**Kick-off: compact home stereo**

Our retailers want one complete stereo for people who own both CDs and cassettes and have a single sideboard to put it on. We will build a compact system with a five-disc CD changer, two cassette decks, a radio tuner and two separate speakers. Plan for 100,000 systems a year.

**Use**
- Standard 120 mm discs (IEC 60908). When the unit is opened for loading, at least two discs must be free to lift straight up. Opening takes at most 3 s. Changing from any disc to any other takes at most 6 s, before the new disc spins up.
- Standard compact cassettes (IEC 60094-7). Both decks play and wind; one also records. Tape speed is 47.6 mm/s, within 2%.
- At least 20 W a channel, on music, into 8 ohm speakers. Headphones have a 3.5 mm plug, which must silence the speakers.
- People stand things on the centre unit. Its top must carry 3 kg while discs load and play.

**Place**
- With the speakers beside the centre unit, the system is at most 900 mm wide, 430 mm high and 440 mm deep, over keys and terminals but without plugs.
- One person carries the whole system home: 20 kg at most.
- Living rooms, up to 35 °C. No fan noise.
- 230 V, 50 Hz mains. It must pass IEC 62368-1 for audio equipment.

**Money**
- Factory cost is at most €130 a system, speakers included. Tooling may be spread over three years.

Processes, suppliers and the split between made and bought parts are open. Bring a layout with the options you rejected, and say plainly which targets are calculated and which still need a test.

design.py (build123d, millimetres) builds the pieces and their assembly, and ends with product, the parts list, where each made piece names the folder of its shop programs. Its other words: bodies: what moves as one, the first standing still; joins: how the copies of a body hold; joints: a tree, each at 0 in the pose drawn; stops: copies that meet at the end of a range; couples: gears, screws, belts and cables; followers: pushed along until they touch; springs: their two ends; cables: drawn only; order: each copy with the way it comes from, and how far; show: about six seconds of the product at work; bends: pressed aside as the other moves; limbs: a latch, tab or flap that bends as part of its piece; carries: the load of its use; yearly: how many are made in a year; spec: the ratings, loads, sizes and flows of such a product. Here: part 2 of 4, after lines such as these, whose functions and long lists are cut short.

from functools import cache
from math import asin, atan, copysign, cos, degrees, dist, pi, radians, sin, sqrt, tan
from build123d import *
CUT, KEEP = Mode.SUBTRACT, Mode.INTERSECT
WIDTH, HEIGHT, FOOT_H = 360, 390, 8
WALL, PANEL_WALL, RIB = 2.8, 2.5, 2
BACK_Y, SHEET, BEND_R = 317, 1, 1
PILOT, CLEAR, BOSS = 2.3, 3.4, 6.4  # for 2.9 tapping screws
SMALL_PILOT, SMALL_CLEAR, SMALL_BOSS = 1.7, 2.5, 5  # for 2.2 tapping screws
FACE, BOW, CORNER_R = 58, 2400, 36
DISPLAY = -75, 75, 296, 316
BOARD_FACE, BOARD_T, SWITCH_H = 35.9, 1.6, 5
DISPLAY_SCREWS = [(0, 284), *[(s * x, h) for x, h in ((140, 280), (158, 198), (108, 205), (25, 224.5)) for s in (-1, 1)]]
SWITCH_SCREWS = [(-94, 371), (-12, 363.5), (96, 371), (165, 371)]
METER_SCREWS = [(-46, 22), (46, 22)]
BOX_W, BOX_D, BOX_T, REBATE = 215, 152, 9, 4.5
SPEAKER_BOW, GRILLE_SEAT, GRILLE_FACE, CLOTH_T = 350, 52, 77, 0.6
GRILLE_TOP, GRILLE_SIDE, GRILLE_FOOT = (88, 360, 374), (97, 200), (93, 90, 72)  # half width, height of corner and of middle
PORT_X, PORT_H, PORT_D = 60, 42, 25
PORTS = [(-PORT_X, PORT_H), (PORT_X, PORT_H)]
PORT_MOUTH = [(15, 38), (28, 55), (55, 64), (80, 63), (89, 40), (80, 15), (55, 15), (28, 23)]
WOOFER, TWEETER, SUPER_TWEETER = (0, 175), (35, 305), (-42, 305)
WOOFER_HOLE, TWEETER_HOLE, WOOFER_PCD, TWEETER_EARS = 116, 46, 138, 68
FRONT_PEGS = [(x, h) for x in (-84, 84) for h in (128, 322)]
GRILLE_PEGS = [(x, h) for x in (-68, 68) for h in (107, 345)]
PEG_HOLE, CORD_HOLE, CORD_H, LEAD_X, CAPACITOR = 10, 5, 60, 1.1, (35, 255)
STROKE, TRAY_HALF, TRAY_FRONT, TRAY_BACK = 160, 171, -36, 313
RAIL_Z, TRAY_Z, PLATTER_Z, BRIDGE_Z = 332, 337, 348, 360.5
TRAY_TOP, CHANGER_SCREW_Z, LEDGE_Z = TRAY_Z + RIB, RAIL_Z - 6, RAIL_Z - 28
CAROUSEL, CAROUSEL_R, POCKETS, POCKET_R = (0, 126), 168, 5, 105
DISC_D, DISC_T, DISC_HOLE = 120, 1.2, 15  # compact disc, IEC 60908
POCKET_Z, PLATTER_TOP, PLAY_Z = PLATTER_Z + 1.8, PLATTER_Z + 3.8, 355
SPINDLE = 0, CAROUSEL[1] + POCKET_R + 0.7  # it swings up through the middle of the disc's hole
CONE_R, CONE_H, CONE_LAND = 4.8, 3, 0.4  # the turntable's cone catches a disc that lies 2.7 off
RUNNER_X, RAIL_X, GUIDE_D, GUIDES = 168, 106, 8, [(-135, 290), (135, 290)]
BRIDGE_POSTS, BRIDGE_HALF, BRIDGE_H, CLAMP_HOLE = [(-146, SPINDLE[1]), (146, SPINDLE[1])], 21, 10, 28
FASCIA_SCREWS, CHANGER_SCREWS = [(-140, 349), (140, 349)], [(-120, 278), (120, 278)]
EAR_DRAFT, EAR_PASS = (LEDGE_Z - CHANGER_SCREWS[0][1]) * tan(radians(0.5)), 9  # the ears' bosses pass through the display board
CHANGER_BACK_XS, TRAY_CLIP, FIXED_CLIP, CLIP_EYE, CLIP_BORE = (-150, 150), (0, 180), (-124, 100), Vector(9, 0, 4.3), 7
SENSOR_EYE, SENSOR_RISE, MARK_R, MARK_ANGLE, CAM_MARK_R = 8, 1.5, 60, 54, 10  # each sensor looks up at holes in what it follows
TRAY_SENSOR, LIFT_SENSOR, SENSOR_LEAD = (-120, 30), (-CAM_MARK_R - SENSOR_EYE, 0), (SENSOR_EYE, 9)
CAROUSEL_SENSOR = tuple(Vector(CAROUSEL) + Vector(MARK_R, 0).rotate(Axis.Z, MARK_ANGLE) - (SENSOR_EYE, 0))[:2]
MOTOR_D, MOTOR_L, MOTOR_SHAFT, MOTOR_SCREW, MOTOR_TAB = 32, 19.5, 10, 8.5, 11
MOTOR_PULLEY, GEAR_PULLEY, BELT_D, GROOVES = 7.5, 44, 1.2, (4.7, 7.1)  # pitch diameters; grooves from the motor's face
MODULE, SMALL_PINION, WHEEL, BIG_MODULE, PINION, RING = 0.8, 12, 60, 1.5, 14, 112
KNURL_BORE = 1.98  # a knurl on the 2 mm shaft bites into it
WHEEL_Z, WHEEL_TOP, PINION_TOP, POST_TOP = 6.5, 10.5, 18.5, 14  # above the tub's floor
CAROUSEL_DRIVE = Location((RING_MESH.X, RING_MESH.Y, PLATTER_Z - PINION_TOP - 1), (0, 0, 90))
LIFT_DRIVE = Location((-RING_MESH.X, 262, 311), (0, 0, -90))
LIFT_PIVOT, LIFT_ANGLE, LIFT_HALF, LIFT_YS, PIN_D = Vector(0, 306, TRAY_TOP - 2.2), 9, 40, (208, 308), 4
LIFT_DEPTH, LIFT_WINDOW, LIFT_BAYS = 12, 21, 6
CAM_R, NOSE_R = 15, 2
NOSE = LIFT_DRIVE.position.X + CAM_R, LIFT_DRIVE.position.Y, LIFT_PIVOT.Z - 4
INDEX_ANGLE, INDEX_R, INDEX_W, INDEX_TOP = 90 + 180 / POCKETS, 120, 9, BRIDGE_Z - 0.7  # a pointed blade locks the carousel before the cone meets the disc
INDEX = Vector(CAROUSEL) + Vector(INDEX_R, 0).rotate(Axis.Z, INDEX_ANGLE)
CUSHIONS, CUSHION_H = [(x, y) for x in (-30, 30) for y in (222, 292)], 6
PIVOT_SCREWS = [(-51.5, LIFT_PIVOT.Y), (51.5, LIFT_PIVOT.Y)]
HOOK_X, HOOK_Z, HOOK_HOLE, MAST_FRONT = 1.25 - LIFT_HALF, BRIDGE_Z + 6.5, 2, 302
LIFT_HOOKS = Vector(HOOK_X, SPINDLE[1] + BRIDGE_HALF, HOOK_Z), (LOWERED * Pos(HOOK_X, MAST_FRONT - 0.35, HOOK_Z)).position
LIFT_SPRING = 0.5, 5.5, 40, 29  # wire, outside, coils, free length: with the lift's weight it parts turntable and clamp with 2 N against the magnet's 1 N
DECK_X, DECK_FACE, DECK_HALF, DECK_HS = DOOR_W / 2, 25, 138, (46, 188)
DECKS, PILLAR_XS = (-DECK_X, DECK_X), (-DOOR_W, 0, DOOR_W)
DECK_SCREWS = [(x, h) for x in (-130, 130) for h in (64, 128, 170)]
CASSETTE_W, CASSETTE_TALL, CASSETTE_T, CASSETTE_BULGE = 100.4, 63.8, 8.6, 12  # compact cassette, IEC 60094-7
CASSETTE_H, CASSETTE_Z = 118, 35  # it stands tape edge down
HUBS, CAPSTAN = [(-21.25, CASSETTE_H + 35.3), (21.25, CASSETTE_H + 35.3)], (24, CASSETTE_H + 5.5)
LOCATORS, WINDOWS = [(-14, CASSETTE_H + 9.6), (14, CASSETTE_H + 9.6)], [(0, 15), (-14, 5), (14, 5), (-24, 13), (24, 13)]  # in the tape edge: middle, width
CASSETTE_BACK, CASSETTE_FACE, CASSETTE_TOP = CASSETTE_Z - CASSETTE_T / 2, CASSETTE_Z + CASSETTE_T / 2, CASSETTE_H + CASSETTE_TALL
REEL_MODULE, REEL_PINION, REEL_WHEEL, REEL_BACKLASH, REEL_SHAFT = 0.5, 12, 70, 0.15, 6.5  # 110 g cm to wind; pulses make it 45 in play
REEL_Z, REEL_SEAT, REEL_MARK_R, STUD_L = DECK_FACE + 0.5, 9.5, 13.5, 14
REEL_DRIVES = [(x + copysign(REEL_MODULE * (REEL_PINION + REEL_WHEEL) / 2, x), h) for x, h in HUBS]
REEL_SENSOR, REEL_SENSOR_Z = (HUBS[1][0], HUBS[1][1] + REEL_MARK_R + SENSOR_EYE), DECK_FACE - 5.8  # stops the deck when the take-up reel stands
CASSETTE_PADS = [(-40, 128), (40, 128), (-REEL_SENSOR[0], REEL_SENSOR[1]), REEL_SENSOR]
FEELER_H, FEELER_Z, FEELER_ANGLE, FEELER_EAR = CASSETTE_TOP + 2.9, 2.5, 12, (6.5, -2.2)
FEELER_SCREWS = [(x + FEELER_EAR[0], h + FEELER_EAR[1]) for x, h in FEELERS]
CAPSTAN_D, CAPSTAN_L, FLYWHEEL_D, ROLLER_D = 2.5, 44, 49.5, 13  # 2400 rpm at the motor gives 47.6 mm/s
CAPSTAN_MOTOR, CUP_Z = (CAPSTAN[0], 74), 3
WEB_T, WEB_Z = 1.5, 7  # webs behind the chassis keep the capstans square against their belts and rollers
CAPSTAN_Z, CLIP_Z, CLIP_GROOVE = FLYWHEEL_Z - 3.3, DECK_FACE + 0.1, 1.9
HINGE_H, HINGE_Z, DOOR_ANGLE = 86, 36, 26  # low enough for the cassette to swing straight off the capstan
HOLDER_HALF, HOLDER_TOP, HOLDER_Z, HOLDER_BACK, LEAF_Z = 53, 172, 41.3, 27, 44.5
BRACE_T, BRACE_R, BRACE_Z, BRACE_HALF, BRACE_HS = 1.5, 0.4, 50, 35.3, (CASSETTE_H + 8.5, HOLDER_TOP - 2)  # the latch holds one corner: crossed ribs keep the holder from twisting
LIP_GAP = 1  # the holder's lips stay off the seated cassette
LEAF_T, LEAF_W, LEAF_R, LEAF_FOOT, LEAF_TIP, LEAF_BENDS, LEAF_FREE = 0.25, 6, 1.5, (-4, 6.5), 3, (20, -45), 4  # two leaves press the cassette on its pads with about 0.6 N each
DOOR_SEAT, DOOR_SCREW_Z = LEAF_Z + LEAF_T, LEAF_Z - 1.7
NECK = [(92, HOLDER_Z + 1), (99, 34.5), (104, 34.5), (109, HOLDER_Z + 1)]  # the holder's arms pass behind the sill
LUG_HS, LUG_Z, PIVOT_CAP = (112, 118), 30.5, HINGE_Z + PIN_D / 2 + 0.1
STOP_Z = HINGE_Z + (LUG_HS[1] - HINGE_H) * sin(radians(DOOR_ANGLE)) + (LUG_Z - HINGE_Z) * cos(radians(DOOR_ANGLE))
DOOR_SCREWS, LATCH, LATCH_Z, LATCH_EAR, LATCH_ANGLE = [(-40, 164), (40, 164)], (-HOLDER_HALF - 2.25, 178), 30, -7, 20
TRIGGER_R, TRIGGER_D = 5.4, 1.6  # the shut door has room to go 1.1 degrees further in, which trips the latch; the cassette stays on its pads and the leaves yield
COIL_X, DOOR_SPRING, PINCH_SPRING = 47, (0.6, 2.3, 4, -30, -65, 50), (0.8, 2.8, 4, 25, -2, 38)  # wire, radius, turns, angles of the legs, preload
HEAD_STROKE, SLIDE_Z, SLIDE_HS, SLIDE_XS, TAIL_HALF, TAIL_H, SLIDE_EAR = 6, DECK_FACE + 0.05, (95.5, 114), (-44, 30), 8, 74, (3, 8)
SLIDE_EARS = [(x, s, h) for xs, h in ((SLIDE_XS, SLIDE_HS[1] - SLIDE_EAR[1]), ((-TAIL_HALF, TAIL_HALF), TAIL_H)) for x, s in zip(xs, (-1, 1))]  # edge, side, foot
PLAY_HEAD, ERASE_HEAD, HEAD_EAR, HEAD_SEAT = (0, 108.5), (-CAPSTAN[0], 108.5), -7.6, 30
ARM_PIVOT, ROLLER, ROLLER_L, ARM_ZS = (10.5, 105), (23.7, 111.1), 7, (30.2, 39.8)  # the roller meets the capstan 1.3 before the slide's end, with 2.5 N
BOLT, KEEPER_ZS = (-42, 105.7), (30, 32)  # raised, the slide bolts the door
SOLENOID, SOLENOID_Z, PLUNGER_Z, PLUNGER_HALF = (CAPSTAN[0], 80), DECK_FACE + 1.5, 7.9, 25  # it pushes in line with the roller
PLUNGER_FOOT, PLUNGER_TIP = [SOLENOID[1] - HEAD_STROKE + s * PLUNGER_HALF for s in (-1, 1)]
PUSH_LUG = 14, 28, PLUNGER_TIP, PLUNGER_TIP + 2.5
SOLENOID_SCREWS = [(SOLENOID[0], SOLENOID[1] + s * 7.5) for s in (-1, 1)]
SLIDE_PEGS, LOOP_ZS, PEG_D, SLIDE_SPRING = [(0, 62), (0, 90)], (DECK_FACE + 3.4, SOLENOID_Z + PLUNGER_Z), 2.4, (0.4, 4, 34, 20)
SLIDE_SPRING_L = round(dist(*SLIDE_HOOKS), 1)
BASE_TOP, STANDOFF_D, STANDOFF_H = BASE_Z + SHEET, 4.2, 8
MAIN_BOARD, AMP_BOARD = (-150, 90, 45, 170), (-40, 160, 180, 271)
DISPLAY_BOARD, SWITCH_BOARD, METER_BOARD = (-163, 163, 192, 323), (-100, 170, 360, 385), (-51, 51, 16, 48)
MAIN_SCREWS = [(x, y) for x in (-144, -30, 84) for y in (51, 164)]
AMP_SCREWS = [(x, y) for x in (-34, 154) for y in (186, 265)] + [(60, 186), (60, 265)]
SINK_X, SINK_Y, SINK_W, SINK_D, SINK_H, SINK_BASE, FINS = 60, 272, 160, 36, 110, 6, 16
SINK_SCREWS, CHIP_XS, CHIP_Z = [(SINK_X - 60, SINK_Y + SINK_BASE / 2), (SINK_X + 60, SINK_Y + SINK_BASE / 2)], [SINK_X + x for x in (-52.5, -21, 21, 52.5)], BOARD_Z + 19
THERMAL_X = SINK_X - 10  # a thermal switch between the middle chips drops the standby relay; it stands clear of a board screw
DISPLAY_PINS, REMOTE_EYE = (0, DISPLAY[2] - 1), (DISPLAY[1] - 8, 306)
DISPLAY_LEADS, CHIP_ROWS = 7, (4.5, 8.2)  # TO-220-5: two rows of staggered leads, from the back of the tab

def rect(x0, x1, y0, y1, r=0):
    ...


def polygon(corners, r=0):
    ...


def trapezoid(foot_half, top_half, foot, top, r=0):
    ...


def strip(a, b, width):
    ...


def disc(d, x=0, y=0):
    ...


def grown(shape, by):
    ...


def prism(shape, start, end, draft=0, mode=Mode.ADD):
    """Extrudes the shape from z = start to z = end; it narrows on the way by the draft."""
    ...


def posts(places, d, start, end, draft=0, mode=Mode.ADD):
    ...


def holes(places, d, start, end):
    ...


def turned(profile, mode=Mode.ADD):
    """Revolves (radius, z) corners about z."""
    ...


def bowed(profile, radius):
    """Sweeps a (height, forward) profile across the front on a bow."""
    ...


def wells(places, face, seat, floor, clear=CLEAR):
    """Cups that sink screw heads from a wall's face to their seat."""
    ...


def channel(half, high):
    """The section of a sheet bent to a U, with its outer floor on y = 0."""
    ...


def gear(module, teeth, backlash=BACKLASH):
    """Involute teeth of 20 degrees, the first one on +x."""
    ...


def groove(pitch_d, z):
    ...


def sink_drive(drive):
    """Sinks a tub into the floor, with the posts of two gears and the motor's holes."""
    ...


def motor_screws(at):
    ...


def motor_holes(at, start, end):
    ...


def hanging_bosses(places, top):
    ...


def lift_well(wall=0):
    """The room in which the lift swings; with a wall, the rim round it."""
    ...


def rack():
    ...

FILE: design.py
def make_tray():
    rim = CAROUSEL_R + 0.8
    with BuildPart() as tray:
        with BuildSketch(Plane.XY.offset(TRAY_Z)):
            add(rect(-TRAY_HALF, TRAY_HALF, TRAY_FRONT, TRAY_BACK))
            add(disc(2 * rim + 2 * RIB, *CAROUSEL))
        extrude(amount=RIB)
        with Locations(CAROUSEL):
            turned([(rim, TRAY_TOP), (rim + RIB, TRAY_TOP), (rim + RIB - 0.25, PLATTER_TOP), (rim + 0.25, PLATTER_TOP)])
        prism(rect(-105, 105, SPINDLE[1], TRAY_BACK), PLATTER_TOP, TRAY_TOP, 1, CUT)
        for s in -1, 1:
            corner = [(100, TRAY_FRONT), (TRAY_HALF, TRAY_FRONT), (TRAY_HALF, 60), (TRAY_HALF - RIB, 60), (TRAY_HALF - RIB, TRAY_FRONT + RIB), (100, TRAY_FRONT + RIB)]
            prism(polygon([(s * x, y) for x, y in corner]), TRAY_TOP, FASCIA_SCREWS[0][1] + 5, 0.5)
            for x in RAIL_X, RUNNER_X:  # greased runners
                prism(rect(s * (x - 1), s * (x + 1), TRAY_FRONT, TRAY_BACK), TRAY_Z, RAIL_Z + 0.05, 0.5)
            y = CAROUSEL[1] + s * 16  # cross ribs carry the carousel to them
            for half, foot, top in (RAIL_X, TRAY_Z, RAIL_Z + 1), (RAIL_X, TRAY_TOP, PLATTER_Z - 6), (72, PLATTER_Z - 6, PLATTER_Z - 1.5):
                prism(rect(-half, half, y - 0.9, y + 0.9), foot, top, 0.5)
        prism(rack(), TRAY_Z, RAIL_Z + 0.5, 0.6)
        add(lift_well(RIB))
        for drive in CAROUSEL_DRIVE, LIFT_DRIVE:
            sink_drive(drive)
        add(lift_well(), mode=CUT)
        posts([CAROUSEL], 12, TRAY_TOP, TRAY_TOP + 1.95)
        for places, d, foot, top in (([CAROUSEL], GUIDE_D, TRAY_TOP, PLATTER_TOP + 0.2), (BRIDGE_POSTS, 7, TRAY_TOP, BRIDGE_Z), (GUIDES, GUIDE_D, TRAY_Z, RAIL_Z - RIB - 0.3)):
            posts(places, d, foot, top, 0.5)
            posts(places, PILOT, top, foot + (foot - top) / 20, 0.5, CUT)
        with Locations(CAROUSEL), PolarLocations(74, 4):  # posts steady the carousel, inside its windows
            prism(disc(4), TRAY_TOP, PLATTER_Z - 0.2, 1)
        hanging_bosses([*PIVOT_SCREWS, TRAY_CLIP], TRAY_TOP)
        with Locations(Pos(*CAROUSEL_SENSOR, TRAY_TOP), LIFT_DRIVE * Pos(LIFT_SENSOR)):
            posts([(0, 0)], BOSS, 0, SENSOR_RISE)
            hanging_bosses([(0, 0)], SENSOR_RISE)
            holes([SENSOR_LEAD], 4, 0, -RIB)
        with Locations(LIFT_DRIVE):
            posts([(0, 21.7)], 2.2, 0, WHEEL_Z - 0.05, 1)  # props the cam under the lift's nose
        holes([(TRAY_SENSOR[0] + SENSOR_EYE, TRAY_SENSOR[1] + y) for y in (0, STROKE)], 4, TRAY_Z, TRAY_TOP)  # mark shut and open for the sensor
        with Locations(*[Location((x, TRAY_FRONT, z), (90, 0, 0)) for x, z in FASCIA_SCREWS]):
            Cylinder(CLEAR / 2, 3 * RIB, mode=CUT)
    return tray.part


def make_carousel():
    with BuildPart() as carousel:
        prism(disc(2 * CAROUSEL_R), PLATTER_Z, PLATTER_TOP, 1)
        with BuildPart():
            prism(Rot(0, 0, 180 / RING) * gear(BIG_MODULE, RING), PLATTER_Z, PLATTER_Z - 5, 0.6)
            prism(disc(BIG_MODULE * RING - 7), PLATTER_Z - 5, PLATTER_Z, 1, CUT)
        prism(disc(12.5), PLATTER_Z, TRAY_TOP + 2, 1)
        prism(disc(GUIDE_D + 0.25), TRAY_TOP + 2, PLATTER_TOP, 0.5, CUT)
        with PolarLocations(POCKET_R, POCKETS, 90):
            prism(disc(DISC_D + 2), PLATTER_TOP, POCKET_Z, 14, CUT)
            prism(rect(-16.5, 90, -16.5, 16.5, 16), PLATTER_TOP, PLATTER_Z, 1, CUT)  # the turntable and pickup rise here
        x, y, _ = INDEX - Vector(CAROUSEL)
        with PolarLocations(0, POCKETS):  # for the lift's blade
            prism(rect(x - INDEX_W / 2 - 0.2, x + INDEX_W / 2 + 0.2, y - 6, y + 4), PLATTER_Z, PLATTER_TOP, -1, CUT)
        for i, at in enumerate(PolarLocations(MARK_R, POCKETS, MARK_ANGLE).locations):  # a wider hole marks the first pocket
            holes([at.position], 3 if i else 5, PLATTER_Z, PLATTER_TOP)
    return carousel.part


def make_lift():
    """Zigzag ribs between two skirts keep it from twisting, since the cam bears on one side."""
    top, (front, back) = LIFT_PIVOT.Z, LIFT_YS
    foot, outline, window = top - LIFT_DEPTH, rect(-LIFT_HALF, LIFT_HALF, front, back), rect(-LIFT_WINDOW, LIFT_WINDOW, front + 8, back - 9)
    with BuildPart() as lift:
        prism(rect(-LIFT_HALF, LIFT_HALF, front, back, 2), top, foot, 0.5)
        prism(grown(outline, -RIB), foot, top - RIB, 0.5, CUT)
        prism(grown(window, RIB), top - RIB, foot, 0.5)
        for s in -1, 1:
            knots = [Vector(s * (LIFT_WINDOW + 1 if i % 2 else LIFT_HALF - 1), front + 1 + i * (back - front - 2) / LIFT_BAYS) for i in range(LIFT_BAYS + 1)]
            for a, b in zip(knots, knots[1:]):
                prism(strip(a, b, 1.7), top - RIB, foot, 0.5)
        prism(window, foot, top, 0.5, CUT)
        prism(rect(NOSE[0] - 3, 1 - LIFT_HALF, NOSE[1] - 2.2, NOSE[1] + 2.2), top, top - 3)
        prism(rect(NOSE[0] + 3.5, 1 - LIFT_HALF, NOSE[1] - 2, NOSE[1] + 2), top, top - 7, 0.5)
        blade = [(INDEX.X + s * x, z) for s in (-1, 1) for x, z in ((INDEX_W / 2, top), (INDEX_W / 2 - 0.2, INDEX_TOP - 3.5), (0.7, INDEX_TOP))[::-s]]
        for end in top - 3, top + 3:
            prism(rect(INDEX.X - INDEX_W / 2, 1 - LIFT_HALF, INDEX.Y - 1.5, INDEX.Y + 1.5), top, end, 0.5)
        with BuildPart():
            prism(rect(INDEX.X - INDEX_W, INDEX.X + INDEX_W, INDEX.Y - 1.5, INDEX.Y + 1.5), top, INDEX_TOP, 0.5)
            extrude(Plane.XZ.offset(-INDEX.Y) * polygon(blade), 2, both=True, mode=KEEP)
        with Locations(NOSE):
            Sphere(NOSE_R)
            prism(disc(2 * NOSE_R), 0, 2)
        for s in -1, 1:
            with Locations(Location((s * (LIFT_HALF + 3), LIFT_PIVOT.Y, top), (0, 90, 0))):
                Cylinder(PIN_D / 2, 9)
            prism(rect(s * (LIFT_HALF - 1), s * (LIFT_HALF + 1.2), LIFT_PIVOT.Y - 9, LIFT_PIVOT.Y - 5), top, top - 3)
        prism(rect(-LIFT_HALF, 2.5 - LIFT_HALF, MAST_FRONT, back - 1), top, HOOK_Z + 3, 0.5)  # mast for the spring
        with Locations(Location((HOOK_X, MAST_FRONT + 3, HOOK_Z), (0, 90, 0))):
            Cylinder(HOOK_HOLE / 2, 5, mode=CUT)
        posts(CUSHIONS, 5.8, top, top + CUSHION_H, 0.5)
        posts(CUSHIONS, PILOT, top + CUSHION_H, top - RIB, 0.5, CUT)
    return lift.part


def make_clamp_bridge():
    with BuildPart() as bridge:
        extrude(Plane.YZ * channel(BRIDGE_HALF, BRIDGE_H), BRIDGE_POSTS[1][0] + 6, both=True)
        holes([(0, 0)], CLAMP_HOLE, 0, SHEET)
        holes([(x, 0) for x, _ in BRIDGE_POSTS], CLEAR, 0, SHEET)
        with Locations(Location((HOOK_X, BRIDGE_HALF, HOOK_Z - BRIDGE_Z), (90, 0, 0))):
            Cylinder(HOOK_HOLE / 2, 3 * SHEET, mode=CUT)
    return bridge.part


def make_pull_spring(sizes, length):
    wire, outside, _, _ = sizes
    return make_ring(outside - 2 * wire, outside, length)  # its hooks are not drawn


def make_lift_spring():
    return make_pull_spring(LIFT_SPRING, round(dist(*LIFT_HOOKS), 1))


CLAMP_Z, CLAMP_FLOAT, MAGNET_SEAT = PLAY_Z - 0.4, 3, 3  # the disc lifts the clamp to the middle of its float
CLAMP_H, CLAMP_BORE_R, SHEAR = BRIDGE_Z + SHEET - CLAMP_Z, 11.2, 0.25


def make_disc_clamp():
    """Hangs in the bridge by its cap; the disc lifts it free, the turntable's cone centres it and its magnet draws it down."""
    with BuildPart() as clamp:
        turned([(CONE_R + 2.5, 0), (16, 0), (16, 1.6), (13, 1.6), (12.9, CLAMP_H), (CLAMP_BORE_R, CLAMP_H), (11.1, MAGNET_SEAT), (0, MAGNET_SEAT), (0, 1.9), (CONE_R + 0.6, 1.9)])
        with PolarLocations(14.2, 6):  # ribs limit its rise
            prism(rect(-1.6, 1.6, -0.6, 0.6), 1.6, BRIDGE_Z - CLAMP_Z - CLAMP_FLOAT)
    return clamp.part


def make_clamp_cap():
    """Its spigot finds the clamp's bore; the wider step behind it melts into the bore's wall, as a shear joint."""
    step = CLAMP_BORE_R + SHEAR
    with BuildPart() as cap:
        turned([(0, -0.8), (9.1, -0.8), (9.1, -2.2), (11.05, -2.2), (11.1, -1.4), (step, -1.1), (step, 0), (16, 0), (16, 1.5), (0, 1.5)])
    return cap.part


def on_decks(places):
    return [(deck + x, h) for deck in DECKS for x, h in places]


def guide(x, s, h, reach, over):
    """Lies across the tip of one of the slide's ears, by reach outward and by over at each end."""
    tip = x + s * SLIDE_EAR[0]
    return rect(tip - s * (2.2 + over), tip + s * reach, h - over, h + HEAD_STROKE + 2.5 + over)


def guide_windows():
    """Open under the lips that guide the head slides, so that the mould can form them."""
    with BuildPart() as windows:
        for ear in SLIDE_EARS:
            with Locations(*on_decks([(0, 0)])):
                prism(guide(*ear, 0.2, 0.3), DECK_FACE - RIB, DECK_FACE + 2.2, 1)
    return windows.part


def peg_window(way, lip):
    """Open under a peg's lip, so that the mould can form it."""
    with BuildPart() as window:
        prism(rect(-1.3, 1.3, way * PEG_D / 2, way * 4.4), DECK_FACE - RIB, lip)
    return window.part


def peg(way, foot, lip):
    """Its lip points away from what hooks on it."""
    prism(rect(-1, 1, -way * PEG_D / 2, way * 4.1), foot, lip + 1.5)
    add(peg_window(way, lip), mode=CUT)


CHASSIS_PEGS = [(SLIDE_PEGS[0], -1, LOOP_ZS[0] + 0.5)]  # place, way, z of the lip
SLIDE_LIPS = [(SLIDE_PEGS[1], 1, LOOP_ZS[1] + 0.8), (BOLT, 1, KEEPER_ZS[1] + 0.4)]

def make_deck_chassis():
    face, back, (low, high) = DECK_FACE, DECK_FACE - RIB, DECK_HS
    with BuildPart() as chassis:
        prism(rect(-DECK_HALF, DECK_HALF, low, high, 3), face - 9, face, 1)
        prism(grown(rect(-DECK_HALF, DECK_HALF, low, high), -RIB), face - 9, back, 1, CUT)
        knots = [Vector(at) for at in (*on_decks([CAPSTAN]), CAPSTAN_MOTOR)]
        for a, b in zip(knots, knots[1:] + knots[:1]):
            prism(strip(a, b, WEB_T), back, WEB_Z, 0.5)
        posts([CAPSTAN_MOTOR], MOTOR_D + 6, back, CUP_Z - RIB, 1)
        posts([CAPSTAN_MOTOR], MOTOR_D + 2, face, CUP_Z, 1, CUT)
        motor_holes(CAPSTAN_MOTOR, CUP_Z, CUP_Z - RIB)
        for at in on_decks(REEL_DRIVES):
            motor_holes(at, face, back)
        posts(on_decks([CAPSTAN]), 9, back, CUP_Z - RIB, 1)
        posts(on_decks([CAPSTAN]), 4.2, face, CUP_Z - RIB, 0.5, CUT)
        for end, depth in (face, -3), (CUP_Z - RIB, 3):
            holes(on_decks([CAPSTAN]), 4.94, end, end + depth)
        with Locations(*on_decks([(0, 0)])):
            for ear in SLIDE_EARS:
                prism(guide(*ear, 2.2, 0), face, face + 3.6, 1)
            posts(CASSETTE_PADS, BOSS, face, CASSETTE_BACK - 0.02, 1)
            holes([at for at in CASSETTE_PADS if at != REEL_SENSOR], 3, back, CASSETTE_BACK - 1.5)
            posts([REEL_SENSOR], BOSS, back, REEL_SENSOR_Z + 1.6)
            posts([REEL_SENSOR], PILOT, REEL_SENSOR_Z, CASSETTE_BACK - 1.2, 0.5, CUT)
            holes([(REEL_SENSOR[0], REEL_SENSOR[1] - SENSOR_EYE)], 5, face, back)
            posts(HUBS, 5, REEL_Z - 0.05, face - 4.5)
            holes(HUBS, KNURL_BORE, REEL_Z, face - 4.5)
            with Locations(*LOCATORS):
                turned([(0, face), (2.1, face), (2, face + 4.6), (1.1, face + 7), (0, face + 7)])
            for at, way, lip in CHASSIS_PEGS:
                with Locations(at):
                    peg(way, face, lip)
            posts(SOLENOID_SCREWS, 7, back - 0.5, SOLENOID_Z)
            with Locations((SOLENOID[0], PLUNGER_FOOT)):  # the plunger falls on this ledge, between two cheeks
                prism(polygon([(-5.5, -RIB), (5.5, -RIB), (5.5, 10), (4, 10), (4, 0), (-4, 0), (-4, 10), (-5.5, 10)]), face, SOLENOID_Z + PLUNGER_Z - 0.6, 0.5)
            prism(rect(COIL_X - 4.5, COIL_X - 2.7, HINGE_H - 4, HINGE_H + 4), face, HINGE_Z, 1)  # keeps the door's spring on its stub
            prism(rect(LATCH[0] - 10, LATCH[0] - 4, LATCH[1] + 4.1, LATCH[1] + 5.7), face, face + 2.5)  # keeps the latch square
        add(guide_windows(), mode=CUT)
        with Locations(*[(x, 0) for x in PILLAR_XS]):  # each pillar seats the holders' pins and stops their lugs, under screw heads
            for h, top in (-PIN_D / 2 - 1.15, PIVOT_CAP), (0, HINGE_Z - PIN_D / 2 - 0.05), (PIN_D / 2 + 1.15, PIVOT_CAP):
                half = 1 if h else 0.6
                prism(rect(-7.6, 7.6, HINGE_H + h - half, HINGE_H + h + half), face, top, 0.5)
            prism(rect(-0.9, 0.9, HINGE_H, LUG_HS[1]), face, face + 8, 1)
            for h, top in (HINGE_H, PIVOT_CAP), (LUG_HS[1], STOP_Z):
                posts([(0, h)], BOSS + 0.2, face, top, 0.5)
                posts([(0, h)], PILOT, top, face, 0.5, CUT)
        holes(DECK_SCREWS + on_decks(SOLENOID_SCREWS), CLEAR, SOLENOID_Z, back - 0.5)
        holes(on_decks([(LATCH[0] + LATCH_EAR, LATCH[1])]) + FEELER_SCREWS, SMALL_CLEAR, face, back)
    return chassis.part


def make_flywheel():
    """Its groove lies off the middle: turned over, it meets the pulley's other groove."""
    r = FLYWHEEL_D / 2
    with BuildPart() as flywheel:
        half = [(0, 3.7), (3.2, 3.7), (3.4, 1), (r - 3.7, 1), (r - 3.5, 3.4), (r + 0.8, 3.4)]
        turned([*half, *[(x, -z) for x, z in half[::-1]]])
        fillet(flywheel.faces().filter_by(Plane.XY).sort_by(SortBy.AREA)[-2:].edges(), 0.6)
        groove(FLYWHEEL_D, (GROOVES[1] - GROOVES[0]) / 2)
        holes([(0, 0)], CAPSTAN_D - 0.03, -4, 4)
    return flywheel.part


def make_reel():
    """Its three splines end in points, which find their way between the teeth of the cassette's hub."""
    with BuildPart() as reel:
        prism(gear(REEL_MODULE, REEL_WHEEL, REEL_BACKLASH), 0, 2.8)
        prism(disc(31), 2.8, 1.4, 3, CUT)
        turned([(0, 1.4), (3.8, 1.4), (3.7, 12), (2.7, 13.2), (2.1, 13.2), (2, REEL_SEAT), (0, REEL_SEAT)])
        with BuildPart(mode=Mode.PRIVATE) as spline:
            prism(rect(3, 4.8, -0.7, 0.7), 1.4, 9, 0.5)
            loft([spline.faces().sort_by(Axis.Z)[-1], Pos(0, 0, 11.8) * rect(3.1, 3.9, -0.15, 0.15).face()], ruled=True)
        with PolarLocations(0, 3):
            add(spline.part)
        with PolarLocations(REEL_MARK_R, 6):  # for the sensor
            prism(disc(3), 0, 1.4, mode=CUT)
        holes([(0, 0)], 2.15, 0, REEL_SEAT)
    return reel.part


def make_reel_pinion():
    """Pressed on until it is flush with the shaft's end."""
    with BuildPart() as pinion:
        prism(Rot(0, 0, 180 / REEL_PINION) * gear(REEL_MODULE, REEL_PINION, REEL_BACKLASH), RIB + 0.3, REEL_SHAFT)
        holes([(0, 0)], KNURL_BORE, 0, REEL_SHAFT)
    return pinion.part


def make_head_slide():
    front, (wide, high) = DECK_FACE + RIB, SLIDE_EAR
    ears = [(x + HEAD_EAR, h) for x, h in (PLAY_HEAD, ERASE_HEAD)]
    with BuildPart() as slide:
        with BuildSketch(Plane.XY.offset(SLIDE_Z)):
            add([rect(*SLIDE_XS, *SLIDE_HS), rect(-TAIL_HALF, TAIL_HALF, TAIL_H, SLIDE_HS[0])])
            add([rect(x, x + s * wide, h, h + high) for x, s, h in SLIDE_EARS])
        extrude(amount=front - SLIDE_Z)
        posts(ears, SMALL_BOSS, front, HEAD_SEAT + 1)
        holes(ears, SMALL_PILOT, SLIDE_Z, HEAD_SEAT + 1)
        with Locations(PLAY_HEAD, ERASE_HEAD):
            prism(rect(1.6, 3, -4, 3), front, HEAD_SEAT)
            prism(rect(-1, 4.5, -4.6, -3.05), front, HEAD_SEAT + 0.9)  # the head bears on this fence
        posts([ARM_PIVOT], 5, front, ARM_ZS[0] - 0.05)
        holes([ARM_PIVOT], KNURL_BORE, SLIDE_Z, ARM_ZS[0])
        prism(rect(*PUSH_LUG), front, CASSETTE_Z + 2, 0.5)  # takes the solenoid's pin, and the pinch arm's heel and spring
        with Locations(SLIDE_PEGS[1]):  # a shoulder keeps the spring's loop up
            prism(rect(-2.6, 2.6, -PEG_D / 2, PEG_D / 2), front, LOOP_ZS[1] - 0.3, 0.5)
        for at, way, lip in SLIDE_LIPS:
            with Locations(at):
                peg(way, front, lip)
    return slide.part


def make_slide_spring():
    return make_pull_spring(SLIDE_SPRING, SLIDE_SPRING_L)


def lip_windows():
    with BuildPart() as windows:
        for s in -1, 1:
            prism(rect(s * (HOLDER_HALF - 7), s * (HOLDER_HALF - 2.2), 127.7, 155.3), HOLDER_Z + 1.6, CASSETTE_BACK - LIP_GAP, 0.5)
    return windows.part


TAB_H, DOOR_LEG = HINGE_H + 15, radians(-DOOR_SPRING[3])
TAB_Z = HINGE_Z + (DOOR_SPRING[1] + DOOR_SPRING[0] / 2) / cos(DOOR_LEG) - (TAB_H - HINGE_H) * tan(DOOR_LEG)
SHELF = CASSETTE_H - 1.9, CASSETTE_H


def make_cassette_holder():
    half, inner, plate, back = HOLDER_HALF, CASSETTE_W / 2 + 0.6, HOLDER_Z, HOLDER_BACK
    trigger = LATCH[1] + TRIGGER_R
    with BuildPart() as holder:
        with BuildSketch(Plane.XY.offset(plate)):
            add(rect(-half, half, SHELF[0], HOLDER_TOP))
            add(rect(-36, 36, HINGE_H, CASSETTE_H + 16.5, 3), mode=CUT)  # room for the cassette's bulge when the door is pushed
            add([rect(x - 3.5, x + 3.5, h - 28, h - 7) for x, h in DOOR_SCREWS], mode=CUT)  # for the leaves
        extrude(amount=1.6)
        for s in -1, 1:
            prism(rect(s * inner, s * half, HINGE_H - 4, HOLDER_TOP), plate, back, 0.5)
            prism(rect(s * 40, s * (half - 1), *SHELF), plate, KEEPER_ZS[0], 0.5)  # the cassette stands here
            prism(rect(s * (half - 6.5), s * (half - 1), 128, 155), plate, back + 1.2, 0.5)  # and in front of these lips
            prism(rect(s * (half - 1), s * (half + 4.3), *LUG_HS), LUG_Z, back, 0.5)
            extrude(Plane.YZ * disc(PIN_D, HINGE_H, HINGE_Z).moved(Pos(0, 0, s * (half - 1))), s * 5.4)
        extrude(Plane.YZ * polygon(NECK), half, both=True, mode=CUT)
        add(lip_windows(), mode=CUT)
        extrude(Plane.YZ.offset(half - 1) * disc(3, HINGE_H, HINGE_Z), COIL_X - 1.2 - half)  # stub and tab for the spring
        prism(rect(COIL_X - 2, half - 1, TAB_H, TAB_H + 4), TAB_Z, TAB_Z + 2.2)
        prism(rect(1 - half, BOLT[0] + 1.8, SHELF[0] - 2.8, SHELF[0] + 1), *KEEPER_ZS)  # for the slide's bolt
        prism(rect(-inner - 0.1, -38, SHELF[0] - 3, SHELF[0] + 0.1), KEEPER_ZS[1], plate + 1.6, -0.5, CUT)
        prism(rect(-half - 4.5, 1 - half, LATCH[1] - 12, LATCH[1] - 8), plate, plate - 2)  # for the latch's jaw
        prism(rect(-half, -inner, HOLDER_TOP - 1, trigger + 1.6), plate, plate - 6, 0.5)  # a horn reaches over the latch to its trigger
        prism(rect(-half + 0.1, -inner - 0.1, trigger - 1, trigger + 1.5), plate - 6, LATCH_Z + TRIGGER_D / 2 + 0.03, 0.5)
        for h in BRACE_HS:
            prism(rect(-half, half, h - BRACE_T / 2, h + BRACE_T / 2), plate + 1.6, BRACE_Z, 0.5)
        for x in -BRACE_HALF, BRACE_HALF:
            prism(rect(x - BRACE_T / 2, x + BRACE_T / 2, *BRACE_HS), plate + 1.6, BRACE_Z, 0.5)
            for start, end in BRACE_HS, BRACE_HS[::-1]:
                prism(strip(Vector(0, start), Vector(x, end), BRACE_T), plate + 1.6, BRACE_Z, 0.5)
        ribs = holder.faces().filter_by_position(Axis.Z, plate + 2, BRACE_Z).edges()
        front = holder.faces().filter_by_position(Axis.Z, plate + 1.5, plate + 1.7).filter_by(lambda face: face.normal_at().Z > 0)
        fillet([edge for edge in front.edges() if edge in ribs], BRACE_R)
        wells(DOOR_SCREWS, plate, DOOR_SCREW_Z, LEAF_Z, SMALL_CLEAR)
    return holder.part


LEAF_MID_R = LEAF_R + LEAF_T / 2
LEAF_RUN = (DOOR_SEAT - CASSETTE_FACE - LEAF_T - 2 * LEAF_MID_R * (1 - cos(radians(LEAF_BENDS[0])))) / sin(radians(LEAF_BENDS[0]))


def make_cassette_leaf():
    """Drawn as the cassette bends it, with its hole at the origin."""
    with BuildPart() as leaf:
        with BuildSketch(Plane.XZ):
            with BuildLine():
                line = Line(*[(x, LEAF_T / 2) for x in LEAF_FOOT])
                for angle, run in zip(LEAF_BENDS, (LEAF_RUN, LEAF_TIP)):
                    arc = JernArc(line @ 1, line % 1, LEAF_MID_R, angle)
                    line = Line(arc @ 1, arc @ 1 + (arc % 1) * run)
            trace(line_width=LEAF_T)
        extrude(amount=LEAF_W / 2, both=True)
        holes([(0, 0)], SMALL_CLEAR, 0, LEAF_T)
    return leaf.part


def coil(sizes):
    """The angle through which a torsion spring is wound, and its pitch."""
    wire, _, turns, first, last, _ = sizes
    return 360 * turns + 180 + last - first, wire + 0.05


def spring_legs(sizes, lengths):
    """Root, way and length of its two legs."""
    r, (angle, pitch) = sizes[1], coil(sizes)
    a, b = [Vector(1, 0).rotate(Axis.Z, turn) for turn in sizes[3:5]]
    return (a.rotate(Axis.Z, 90) * r, a, lengths[0]), (b.rotate(Axis.Z, -90) * r + Vector(0, 0, pitch * angle / 360), b, lengths[1])


DOOR_LEGS, PINCH_LEGS = spring_legs(DOOR_SPRING, (19, 10.85)), spring_legs(PINCH_SPRING, (5.5, 8))  # to holder and chassis; to arm and slide


def make_torsion_spring(sizes, legs):
    wire, r = sizes[:2]
    with BuildPart() as spring:
        revolve(Plane.XZ * rect(r - wire / 2, r + wire / 2, -wire / 2, legs[1][0].Z + wire / 2), Axis.Z)
        for root, way, length in legs:
            extrude(Plane(root, z_dir=way) * disc(wire - 0.02), length)
    return spring.part


def make_door_spring():
    return make_torsion_spring(DOOR_SPRING, DOOR_LEGS)


def make_pinch_spring():
    return make_torsion_spring(PINCH_SPRING, PINCH_LEGS)


def make_board(outline, screws):
    with BuildPart() as board:
        prism(rect(*outline), 0, BOARD_T)
        holes(screws, 3.2, 0, BOARD_T)
    return board.part


def make_main_board():
    return make_board(MAIN_BOARD, MAIN_SCREWS)


def make_amplifier_board():
    return make_board(AMP_BOARD, AMP_SCREWS)


def make_display_board():
    with BuildPart() as board:
        add(make_board(DISPLAY_BOARD, DISPLAY_SCREWS))
        holes(CHANGER_SCREWS, EAR_PASS, 0, BOARD_T)
    return board.part


def make_switch_board():
    return make_board(SWITCH_BOARD, SWITCH_SCREWS)


def make_meter_board():
    return make_board(METER_BOARD, METER_SCREWS)


def sink_section():
    """Corners of the extruded comb, about the middle of its base's face."""
    pitch, corners = (SINK_W - 2.4) / (FINS - 1), [(-SINK_W / 2, 0), (SINK_W / 2, 0)]
    for i in range(FINS):
        x = SINK_W / 2 - 1.2 - i * pitch
        corners += [(x + 1.2, SINK_BASE), (x + 0.9, SINK_D), (x - 0.9, SINK_D), (x - 1.2, SINK_BASE)]
    return corners


def make_heat_sink():
    with BuildPart() as sink:
        prism(polygon(sink_section()), 0, SINK_H)
        holes([(x - SINK_X, y - SINK_Y) for x, y in SINK_SCREWS], 3, 0, 10)
        with Locations(*[Location((x - SINK_X, SINK_BASE / 2, CHIP_Z - BASE_TOP), (90, 0, 0)) for x in [*CHIP_XS, THERMAL_X]]):
            Cylinder(1.5, SINK_BASE, mode=CUT)
    return sink.part


def make_box_board(length):
    """A mitred board that lies on its outer face, with rebates for the baffle and the back."""
    with BuildPart() as board:
        with BuildSketch(Plane.XZ):
            add(trapezoid(length / 2, length / 2 - BOX_T, 0, BOX_T))
        extrude(amount=BOX_D / 2, both=True)
        with Locations((0, -BOX_D / 2, BOX_T), (0, BOX_D / 2, BOX_T)):
            Box(length, 2 * BOX_T, 2 * REBATE, mode=CUT)
    return board.part


def make_speaker_side():
    return make_box_board(HEIGHT)


def make_speaker_end():
    return make_box_board(BOX_W)


WOOFER_SCREWS = [tuple(Vector(WOOFER) + Vector(WOOFER_PCD / 2, 0).rotate(Axis.Z, a))[:2] for a in (45, 135, 225, 315)]
TWEETER_SCREWS = [(TWEETER[0] + s * TWEETER_EARS / 2, TWEETER[1]) for s in (-1, 1)]
BAFFLE_EDGE = BOX_T - REBATE + 0.1
BAFFLE_PILOT, SUPER_LEAD = 2.5, (SUPER_TWEETER[0], SUPER_TWEETER[1] - 20)


def make_speaker_back():
    with BuildPart() as back:
        prism(rect(BAFFLE_EDGE - BOX_W / 2, BOX_W / 2 - BAFFLE_EDGE, BAFFLE_EDGE, HEIGHT - BAFFLE_EDGE), 0, -BOX_T)
        holes([(0, CORD_H)], CORD_HOLE, 0, -BOX_T)
    return back.part


def make_baffle():
    with BuildPart() as baffle:
        prism(rect(BAFFLE_EDGE - BOX_W / 2, BOX_W / 2 - BAFFLE_EDGE, BAFFLE_EDGE, HEIGHT - BAFFLE_EDGE), 0, -BOX_T)
        for places, d in (([WOOFER], WOOFER_HOLE), ([TWEETER], TWEETER_HOLE), (PORTS, PORT_D), (FRONT_PEGS, PEG_HOLE),
                          (WOOFER_SCREWS + TWEETER_SCREWS, BAFFLE_PILOT), ([SUPER_LEAD], CORD_HOLE)):
            holes(places, d, 0, -BOX_T)
    return baffle.part

def grille_outline(inset):
    top_x, top_h, crest = [size - inset for size in GRILLE_TOP]
    side_x, side_h = GRILLE_SIDE[0] - inset, GRILLE_SIDE[1]
    foot_x, foot_h, sag = GRILLE_FOOT[0] - inset, GRILLE_FOOT[1] + inset, GRILLE_FOOT[2] + inset
    with BuildSketch() as outline:
        with BuildLine():
            ThreePointArc((-top_x, top_h), (0, crest), (top_x, top_h))
            ThreePointArc((-foot_x, foot_h), (0, sag), (foot_x, foot_h))
            for s in -1, 1:
                ThreePointArc((s * top_x, top_h), (s * side_x, side_h), (s * foot_x, foot_h))
        make_face()
        fillet(outline.vertices(), 18 - inset)
    return outline.sketch


def port(wall):
    """The air in the right port; with a wall, the duct round it."""
    middle = Vector(PORT_X, PORT_H)
    with BuildPart() as flare:
        for z, size, rounded in (38, 0, 1), (54, 0.62, 0.3), (80, 1.2, 0):
            with BuildSketch(Plane.XY.offset(z - wall * 0.7)):
                with BuildLine():
                    rays = [Vector(p) - middle for p in PORT_MOUTH]
                    Spline(*[middle + ray * size + ray.normalized() * (10 * rounded + wall * 0.7) for ray in rays], periodic=True)
                make_face()
        loft()
        prism(disc(PORT_D + 1 + 2 * wall, *PORTS[1]), 50, 2 if wall else -1, 0.6)
    return flare.part


@cache
def speaker_body(wall=0):
    """The speaker's front as a solid; with a wall, the room inside it."""
    side = BOX_W / 2 - wall
    foot_x, foot_h, sag = GRILLE_FOOT
    with BuildSketch() as profile:
        with BuildLine():
            Bezier((-2, 63), (25, 83), (100, 66))
            Polyline((100, 66), (120, 70), (348, 70), (HEIGHT + 2, 21), (HEIGHT + 2, -30), (-2, -30), (-2, 63))
        make_face()
    with BuildSketch(Plane.XZ) as plan:
        with BuildLine():
            for s in -1, 1:
                TangentArc((s * (side + 0.5), -1), (s * (side - 21), 78 - wall), tangent=(0, 1))
            Line((-side - 0.5, -1), (side + 0.5, -1))
            Line((21 - side, 78 - wall), (side - 21, 78 - wall))
        make_face()
    with BuildSketch() as seat:
        with BuildLine():
            edge = ThreePointArc((-foot_x, foot_h - 1), (0, sag - 1), (foot_x, foot_h - 1))
            Polyline(edge @ 1, (150, foot_h + 25), (150, 420), (-150, 420), (-150, foot_h + 25), edge @ 0)
        make_face()
    with BuildPart() as body:
        prism(rect(-side, side, wall, HEIGHT - wall), 0, 78, 1)
        extrude(plan.sketch, 400, dir=(0, 1, 0), mode=KEEP)
        add(Pos(0, 0, -wall) * bowed(profile.sketch, SPEAKER_BOW), mode=KEEP)
        prism(grown(seat.sketch, wall + 2), 80 - wall, GRILLE_SEAT - wall, 4, CUT)
        add([port(wall), port(wall).mirror(Plane.YZ)], mode=CUT)
        for at, mouth, throat in (WOOFER, 136, 122), (TWEETER, 62, 46), (SUPER_TWEETER, 44, 28):  # horns
            with Locations((*at, 8 if wall else 7)):
                Cone(throat / 2 + wall, mouth / 2 + wall, 46, align=(Align.CENTER, Align.CENTER, Align.MIN), mode=CUT)
    return body.part


def make_speaker_front():
    with BuildPart() as front:
        add(speaker_body())
        add(speaker_body(WALL), mode=CUT)
        posts(FRONT_PEGS, 13, GRILLE_SEAT - 1, 0, 0.7)
        posts(FRONT_PEGS, PEG_HOLE - 0.1, 0, -8, 0.5)
        posts(FRONT_PEGS, 6.8, -8, GRILLE_SEAT - WALL, 0.5, CUT)
        holes(GRILLE_PEGS, 8, GRILLE_SEAT - WALL, GRILLE_SEAT)
    return front.part


@cache
def grille_body(under=0):
    """The grille's cushion shape, less a skin."""
    with BuildSketch() as crown:
        with BuildLine():
            edge = Bezier((50, GRILLE_FACE - 6), (215, GRILLE_FACE + 6), (380, GRILLE_FACE - 6))
            Polyline(edge @ 1, (380, 20), (50, 20), edge @ 0)
        make_face()
    with BuildPart() as body:
        prism(grille_outline(under * 1.1), GRILLE_SEAT, GRILLE_FACE + 1, 24)
        add(Pos(0, 0, -under) * bowed(crown.sketch, SPEAKER_BOW + 100), mode=KEEP)
    return body.part


def make_grille_cloth():
    with BuildPart() as cloth:
        add(grille_body())
        add(grille_body(CLOTH_T), mode=CUT)
    return cloth.part


def grille_windows():
    with BuildPart() as windows:
        for low, high in (116, 244), (252, 336):
            prism(rect(-70, 70, low, high, 12), GRILLE_FACE + 1, GRILLE_SEAT + 8, 2)
    return windows.part


def make_grille_frame():
    with BuildPart() as frame:
        add(grille_body(CLOTH_T + 0.05))
        add(grille_body(CLOTH_T + 2.3), mode=CUT)
        prism(grille_outline(2 * CLOTH_T), GRILLE_SEAT - 1, GRILLE_FACE, mode=KEEP)
        add(grille_windows(), mode=CUT)
        with BuildPart():
            posts(GRILLE_PEGS, 7.5, GRILLE_FACE, GRILLE_SEAT + 1.5, 1)
            posts(GRILLE_PEGS, 5, GRILLE_SEAT + 1.5, GRILLE_SEAT - 6, 0.5)
            add(Pos(0, 0, -10) * grille_body(CLOTH_T + 1) + grille_body(CLOTH_T + 1), mode=KEEP)
            posts(GRILLE_PEGS, 2.9, GRILLE_SEAT - 6, GRILLE_FACE, 0.5, CUT)
    return frame.part


def make_port_cushion():
    return make_ring(PORT_D, PORT_D + 14, 3)


# Bought parts, by their outsides


def make_screw(d, length, head, high):
    with BuildPart() as screw:
        turned([(0, -length), (d / 3, -length), (d / 2, d / 3 - length), (d / 2, 0), (head / 2, 0), (head / 2, high / 2), (0.8 * d, high), (0, high)])
        for angle in 0, 90:
            prism(Rot(0, 0, angle) * rect(-d / 2, d / 2, -d / 8, d / 8), high / 2, high, mode=CUT)
    return screw.part


def make_ring(bore, outside, high):
    with BuildPart() as ring:
        turned([(bore / 2, 0), (outside / 2, 0), (outside / 2, high), (bore / 2, high)])
    return ring.part


def make_nut(bore, flats, high, flange=0):
    with BuildPart() as nut:
        with BuildSketch():
            RegularPolygon(flats / 2, 6, major_radius=False)
        extrude(amount=high)
        if flange:
            prism(disc(flange), 0, 0.8)
        holes([(0, 0)], bore, 0, high)
    return nut.part


def make_grommet(bore, hole, panel, lip):
    """Its groove lies on z = 0 to -panel."""
    with BuildPart() as grommet:
        turned([(bore / 2, lip), (hole / 2 + 1, lip), (hole / 2 + 1, 0), (hole / 2, 0), (hole / 2, -panel), (hole / 2 + 1, -panel), (hole / 2 + 1, -panel - lip), (bore / 2, -panel - lip)])
    return grommet.part


def make_motor():
    with BuildPart() as motor:
        turned([(1.02, -3), (1.02, 1.2), (3, 1.2), (3, 0), (MOTOR_D / 2 - 1, 0), (MOTOR_D / 2, -1), (MOTOR_D / 2, -MOTOR_L), (0, -MOTOR_L), (0, -3)])
        holes(motor_screws((0, 0)), 2, 0, -3)
        with Locations((-MOTOR_TAB, 0), (MOTOR_TAB, 0)):
            prism(rect(-0.2, 0.2, -1.2, 1.2), -MOTOR_L, -MOTOR_L - 2)
    return motor.part


def make_motor_shaft(length=MOTOR_SHAFT):
    with BuildPart() as shaft:
        prism(disc(2), -2.9, length)
    return shaft.part


def make_belt(small, large, apart):
    """Round cord from a wheel at the origin to one on +x."""
    lean = degrees(asin((large - small) / 2 / apart))
    with BuildPart() as belt:
        with BuildLine() as path:
            a, b = [[Vector(x, 0) + Vector(d / 2, 0).rotate(Axis.Z, s * (90 + lean)) for s in (1, -1)] for x, d in ((0, small), (apart, large))]
            run = Line(a[0], b[0])
            ThreePointArc(b[0], (apart + large / 2, 0), b[1])
            Line(b[1], a[1])
            ThreePointArc(a[1], (-small / 2, 0), a[0])
        sweep(Plane(run @ 0, z_dir=run % 0) * disc(BELT_D), path.wire())
    return belt.part


def make_cd_mechanism():
    plate = LIFT_PIVOT.Z + (CUSHION_H - SHEET) / 2
    with BuildPart() as unit:
        prism(rect(-36, 36, CUSHIONS[0][1] - 7, CUSHIONS[1][1] + 7, 3), plate, plate + SHEET)
        holes(CUSHIONS, 8, plate, plate + SHEET)
        posts([SPINDLE, (0, 284)], 24, plate, plate - 13)  # spindle and slide motors
        prism(rect(-19, 19, SPINDLE[1] - 12, 297), plate - 13, plate - 14.6)  # servo board
        prism(rect(-13, 13, SPINDLE[1] + 16, SPINDLE[1] + 36, 4), plate, PLAY_Z - 3)  # pickup
        posts([(0, SPINDLE[1] + 25)], 5, PLAY_Z - 3, PLAY_Z - 2.4)
        holes([SPINDLE], 2.04, plate - 4, plate + SHEET)
    return unit.part


def make_turntable():
    with BuildPart() as turntable:
        turned([(0, CONE_H), (CONE_R, CONE_H), (DISC_HOLE / 2, CONE_LAND), (DISC_HOLE / 2, 0), (14, 0), (14, -2), (3, -2), (3, -6), (1, -6), (1, -19.6), (0, -19.6)])
    return turntable.part


def make_sensor():
    with BuildPart() as sensor:
        prism(rect(-3.5, SENSOR_EYE + 3, -3.5, 3.5), 0, 1.6)
        prism(rect(SENSOR_EYE - 3, SENSOR_EYE + 3, -2, 2), 1.6, 3.6)
        holes([(0, 0)], 3.1, 0, 1.6)
    return sensor.part


def make_solenoid():
    with BuildPart() as solenoid:
        prism(rect(-8, 8, -15, 15), 0, 14)
        holes([(0, h - SOLENOID[1]) for _, h in SOLENOID_SCREWS], 3, 0, 3)
        extrude(Plane.XZ.offset(-6) * disc(5.7, 0, PLUNGER_Z), 21, mode=CUT)
        extrude(Plane.XZ * disc(2.2, 0, PLUNGER_Z), -15, mode=CUT)
    return solenoid.part


def make_plunger():
    """Drawn at rest."""
    shoulder = Plane.XZ.offset(HEAD_STROKE - 6)
    with BuildPart() as plunger:
        extrude(shoulder * disc(5.5, 0, PLUNGER_Z), PLUNGER_HALF + 6)
        extrude(shoulder * disc(2, 0, PLUNGER_Z), 6 - PLUNGER_HALF)
    return plunger.part


def make_capstan():
    r, root, groove_z = CAPSTAN_D / 2, CLIP_GROOVE / 2, CLIP_Z - CAPSTAN_Z
    with BuildPart() as capstan:
        turned([(0, 0), (r, 0), (r, groove_z), (root, groove_z), (root, groove_z + 0.55), (r, groove_z + 0.55), (r, CAPSTAN_L - 0.6), (r - 0.5, CAPSTAN_L), (0, CAPSTAN_L)])
    return capstan.part


def make_clip():
    with BuildPart() as clip:
        add(make_ring(CLIP_GROOVE, 4.5, 0.5))
        prism(polygon([(-0.82, 0), (-0.82, -1), (-1.3, -3), (1.3, -3), (0.82, -1), (0.82, 0)]), 0, 0.5, mode=CUT)
    return clip.part


def make_cassette():
    foot, middle = CASSETTE_H, CASSETTE_Z
    with BuildPart() as cassette:  # the shell, without hubs and tape
        prism(rect(-CASSETTE_W / 2, CASSETTE_W / 2, foot, foot + CASSETTE_TALL, 2), middle - CASSETTE_T / 2, middle + CASSETTE_T / 2)
        prism(trapezoid(35, 31, foot, foot + 15), middle - CASSETTE_BULGE / 2, middle + CASSETTE_BULGE / 2)
        for x, wide in WINDOWS:
            prism(rect(x - wide / 2, x + wide / 2, foot, foot + 6.5), middle - 4.7, middle + 4.7, mode=CUT)
        for places, d in (HUBS, 10.6), ([CAPSTAN, (-CAPSTAN[0], CAPSTAN[1])], 4.6), (LOCATORS, 4.2):
            holes(places, d, middle - CASSETTE_BULGE, middle + CASSETTE_BULGE)
    return cassette.part


def make_head():
    with BuildPart() as head:
        prism(rect(-5, 5, -3, 3), 0, 1)
        prism(rect(-5, 5, -3, 7, 2.5), 1, 9)
        prism(rect(HEAD_EAR - 2.6, 0, -3, 3), 1, 2)
        holes([(HEAD_EAR, 0)], SMALL_CLEAR, 1, 2)
    return head.part


def make_stud():
    with BuildPart() as stud:
        turned([(0, -STUD_L), (0.7, -STUD_L), (1, 0.5 - STUD_L), (1, 0), (1.75, 0), (1.75, 0.7), (0, 0.7)])
    return stud.part


def make_pinch_arm():
    """A yoke with the roller's axle, about its pivot; its heel stops it, and the spring presses on its bar."""
    roller, (low, high) = Vector(ROLLER) - Vector(ARM_PIVOT), ARM_ZS
    (wire, r, _, angle, _, _), heel = PINCH_SPRING, Vector(PUSH_LUG[0], PUSH_LUG[2]) - Vector(ARM_PIVOT)
    with BuildPart() as arm:
        with BuildSketch(mode=Mode.PRIVATE) as cheek:
            add([disc(4.4), disc(4, roller.X, roller.Y), strip(Vector(), roller, 4)])
            add(Rot(0, 0, angle) * rect(3.8, 6.6, 0, r + wire / 2 + 1.2))
        for z, way in (low, 1), (high, -1):
            prism(cheek.sketch, z, z + way * 1.2)
        prism(polygon([(-2, 0), (-0.5, heel.Y), (heel.X, heel.Y), (heel.X, 0)]), low, low + 1.2)
        prism(disc(4.4), low, high)
        posts([roller], 2, low, high)
        for near, far in (r + wire / 2, r + wire / 2 + 1.2), (0, 1.5):
            prism(Rot(0, 0, angle) * rect(3.8, 6.6, near, far), low, high)
        holes([(0, 0)], 2.06, low, high)
    return arm.part


def make_feeler_switch():
    with BuildPart() as case:
        prism(rect(-3, 3, -2.5, 2.5), 0, 5.3)
        prism(rect(2, FEELER_EAR[0] + 3, FEELER_EAR[1] - 3, FEELER_EAR[1] + 3), 0, 5.3)
        prism(rect(-1.1, 1.1, -2.5, 2.5), 1, 5.3, mode=CUT)
        holes([FEELER_EAR], SMALL_PILOT, 0, 5.3)
        with Locations(Location((0, 0, FEELER_Z), (0, 90, 0))):
            Cylinder(0.5, 6)
    return case.part


def make_feeler():
    """Drawn as the cassette's top edge lifts it."""
    nose = CASSETTE_TOP - FEELER_H
    with BuildPart() as feeler:
        extrude(Plane.YZ * polygon([(1, -1), (1, 11.5), (nose, 7.5), (nose, 7), (-1, 6), (-1, -1)]), 1, both=True)
        extrude(Plane.YZ * disc(1.06), 1, both=True, mode=CUT)
    return feeler.part


def make_latch():
    with BuildPart() as latch:  # a heart cam inside holds the jaw open after one push on its trigger, and lets it shut after the next
        prism(rect(LATCH_EAR - 3.2, 3.7, -4, 4), 0, 8)
        prism(rect(-1.35, 1.35, -4, 4), LATCH_Z - DECK_FACE - 3.4, 8, mode=CUT)
        holes([(LATCH_EAR, 0)], SMALL_PILOT, 0, 6)
        with Locations(Location((0, 0, LATCH_Z - DECK_FACE), (0, 90, 0))):
            Cylinder(0.6, 7.4)
    return latch.part


def make_latch_jaw():
    reach = HOLDER_Z + 0.05 - LATCH_Z
    with BuildPart() as jaw:
        hook = [(TRIGGER_R + 1, -1.2), (TRIGGER_R + 1, 1.2), (1.2, 5), (-4, reach + 2.5), (-7, reach + 2.5), (-10.5, reach + 0.5), (-10.5, reach), (-7.5, reach), (-1.2, 3), (-1.2, -1.2)]
        extrude(Plane.YZ * polygon(hook), 1.25, both=True)
        extrude(Plane.YZ * disc(TRIGGER_D, TRIGGER_R, 0), 4.4)
        extrude(Plane.YZ * disc(1.26), 2, both=True, mode=CUT)
    return jaw.part


def make_display():
    left, right, low, high = DISPLAY
    with BuildPart() as display:
        prism(rect(left + 1, right - 16, low - 3, high + 1), BOARD_FACE + 8, FACE - 8)
        with Locations(*[(DISPLAY_PINS[0] + 2.54 * (i - DISPLAY_LEADS // 2), DISPLAY_PINS[1]) for i in range(DISPLAY_LEADS)]):
            prism(rect(-0.3, 0.3, -0.3, 0.3), BOARD_FACE, BOARD_FACE + 8)
        posts([(left + 4, high - 3), (right - 19, high - 3)], 4, BOARD_FACE, BOARD_FACE + 8)
    return display.part


JACK_TAGS = (-3, 0), (0, -4), (3, 0), (0, 3)  # left, ground, right, and a contact that the plug closes


def make_jack():
    with BuildPart() as jack:
        prism(rect(-4.5, 4.5, -6, 4.5), 0, -10)
        prism(disc(6), 0, 4.5)
        holes([(0, 0)], 3.6, 4.5, -9.5)  # for a 3.5 mm plug
        with Locations(*JACK_TAGS):
            prism(rect(-0.2, 0.2, -1, 1), -10, -13.5)
    return jack.part
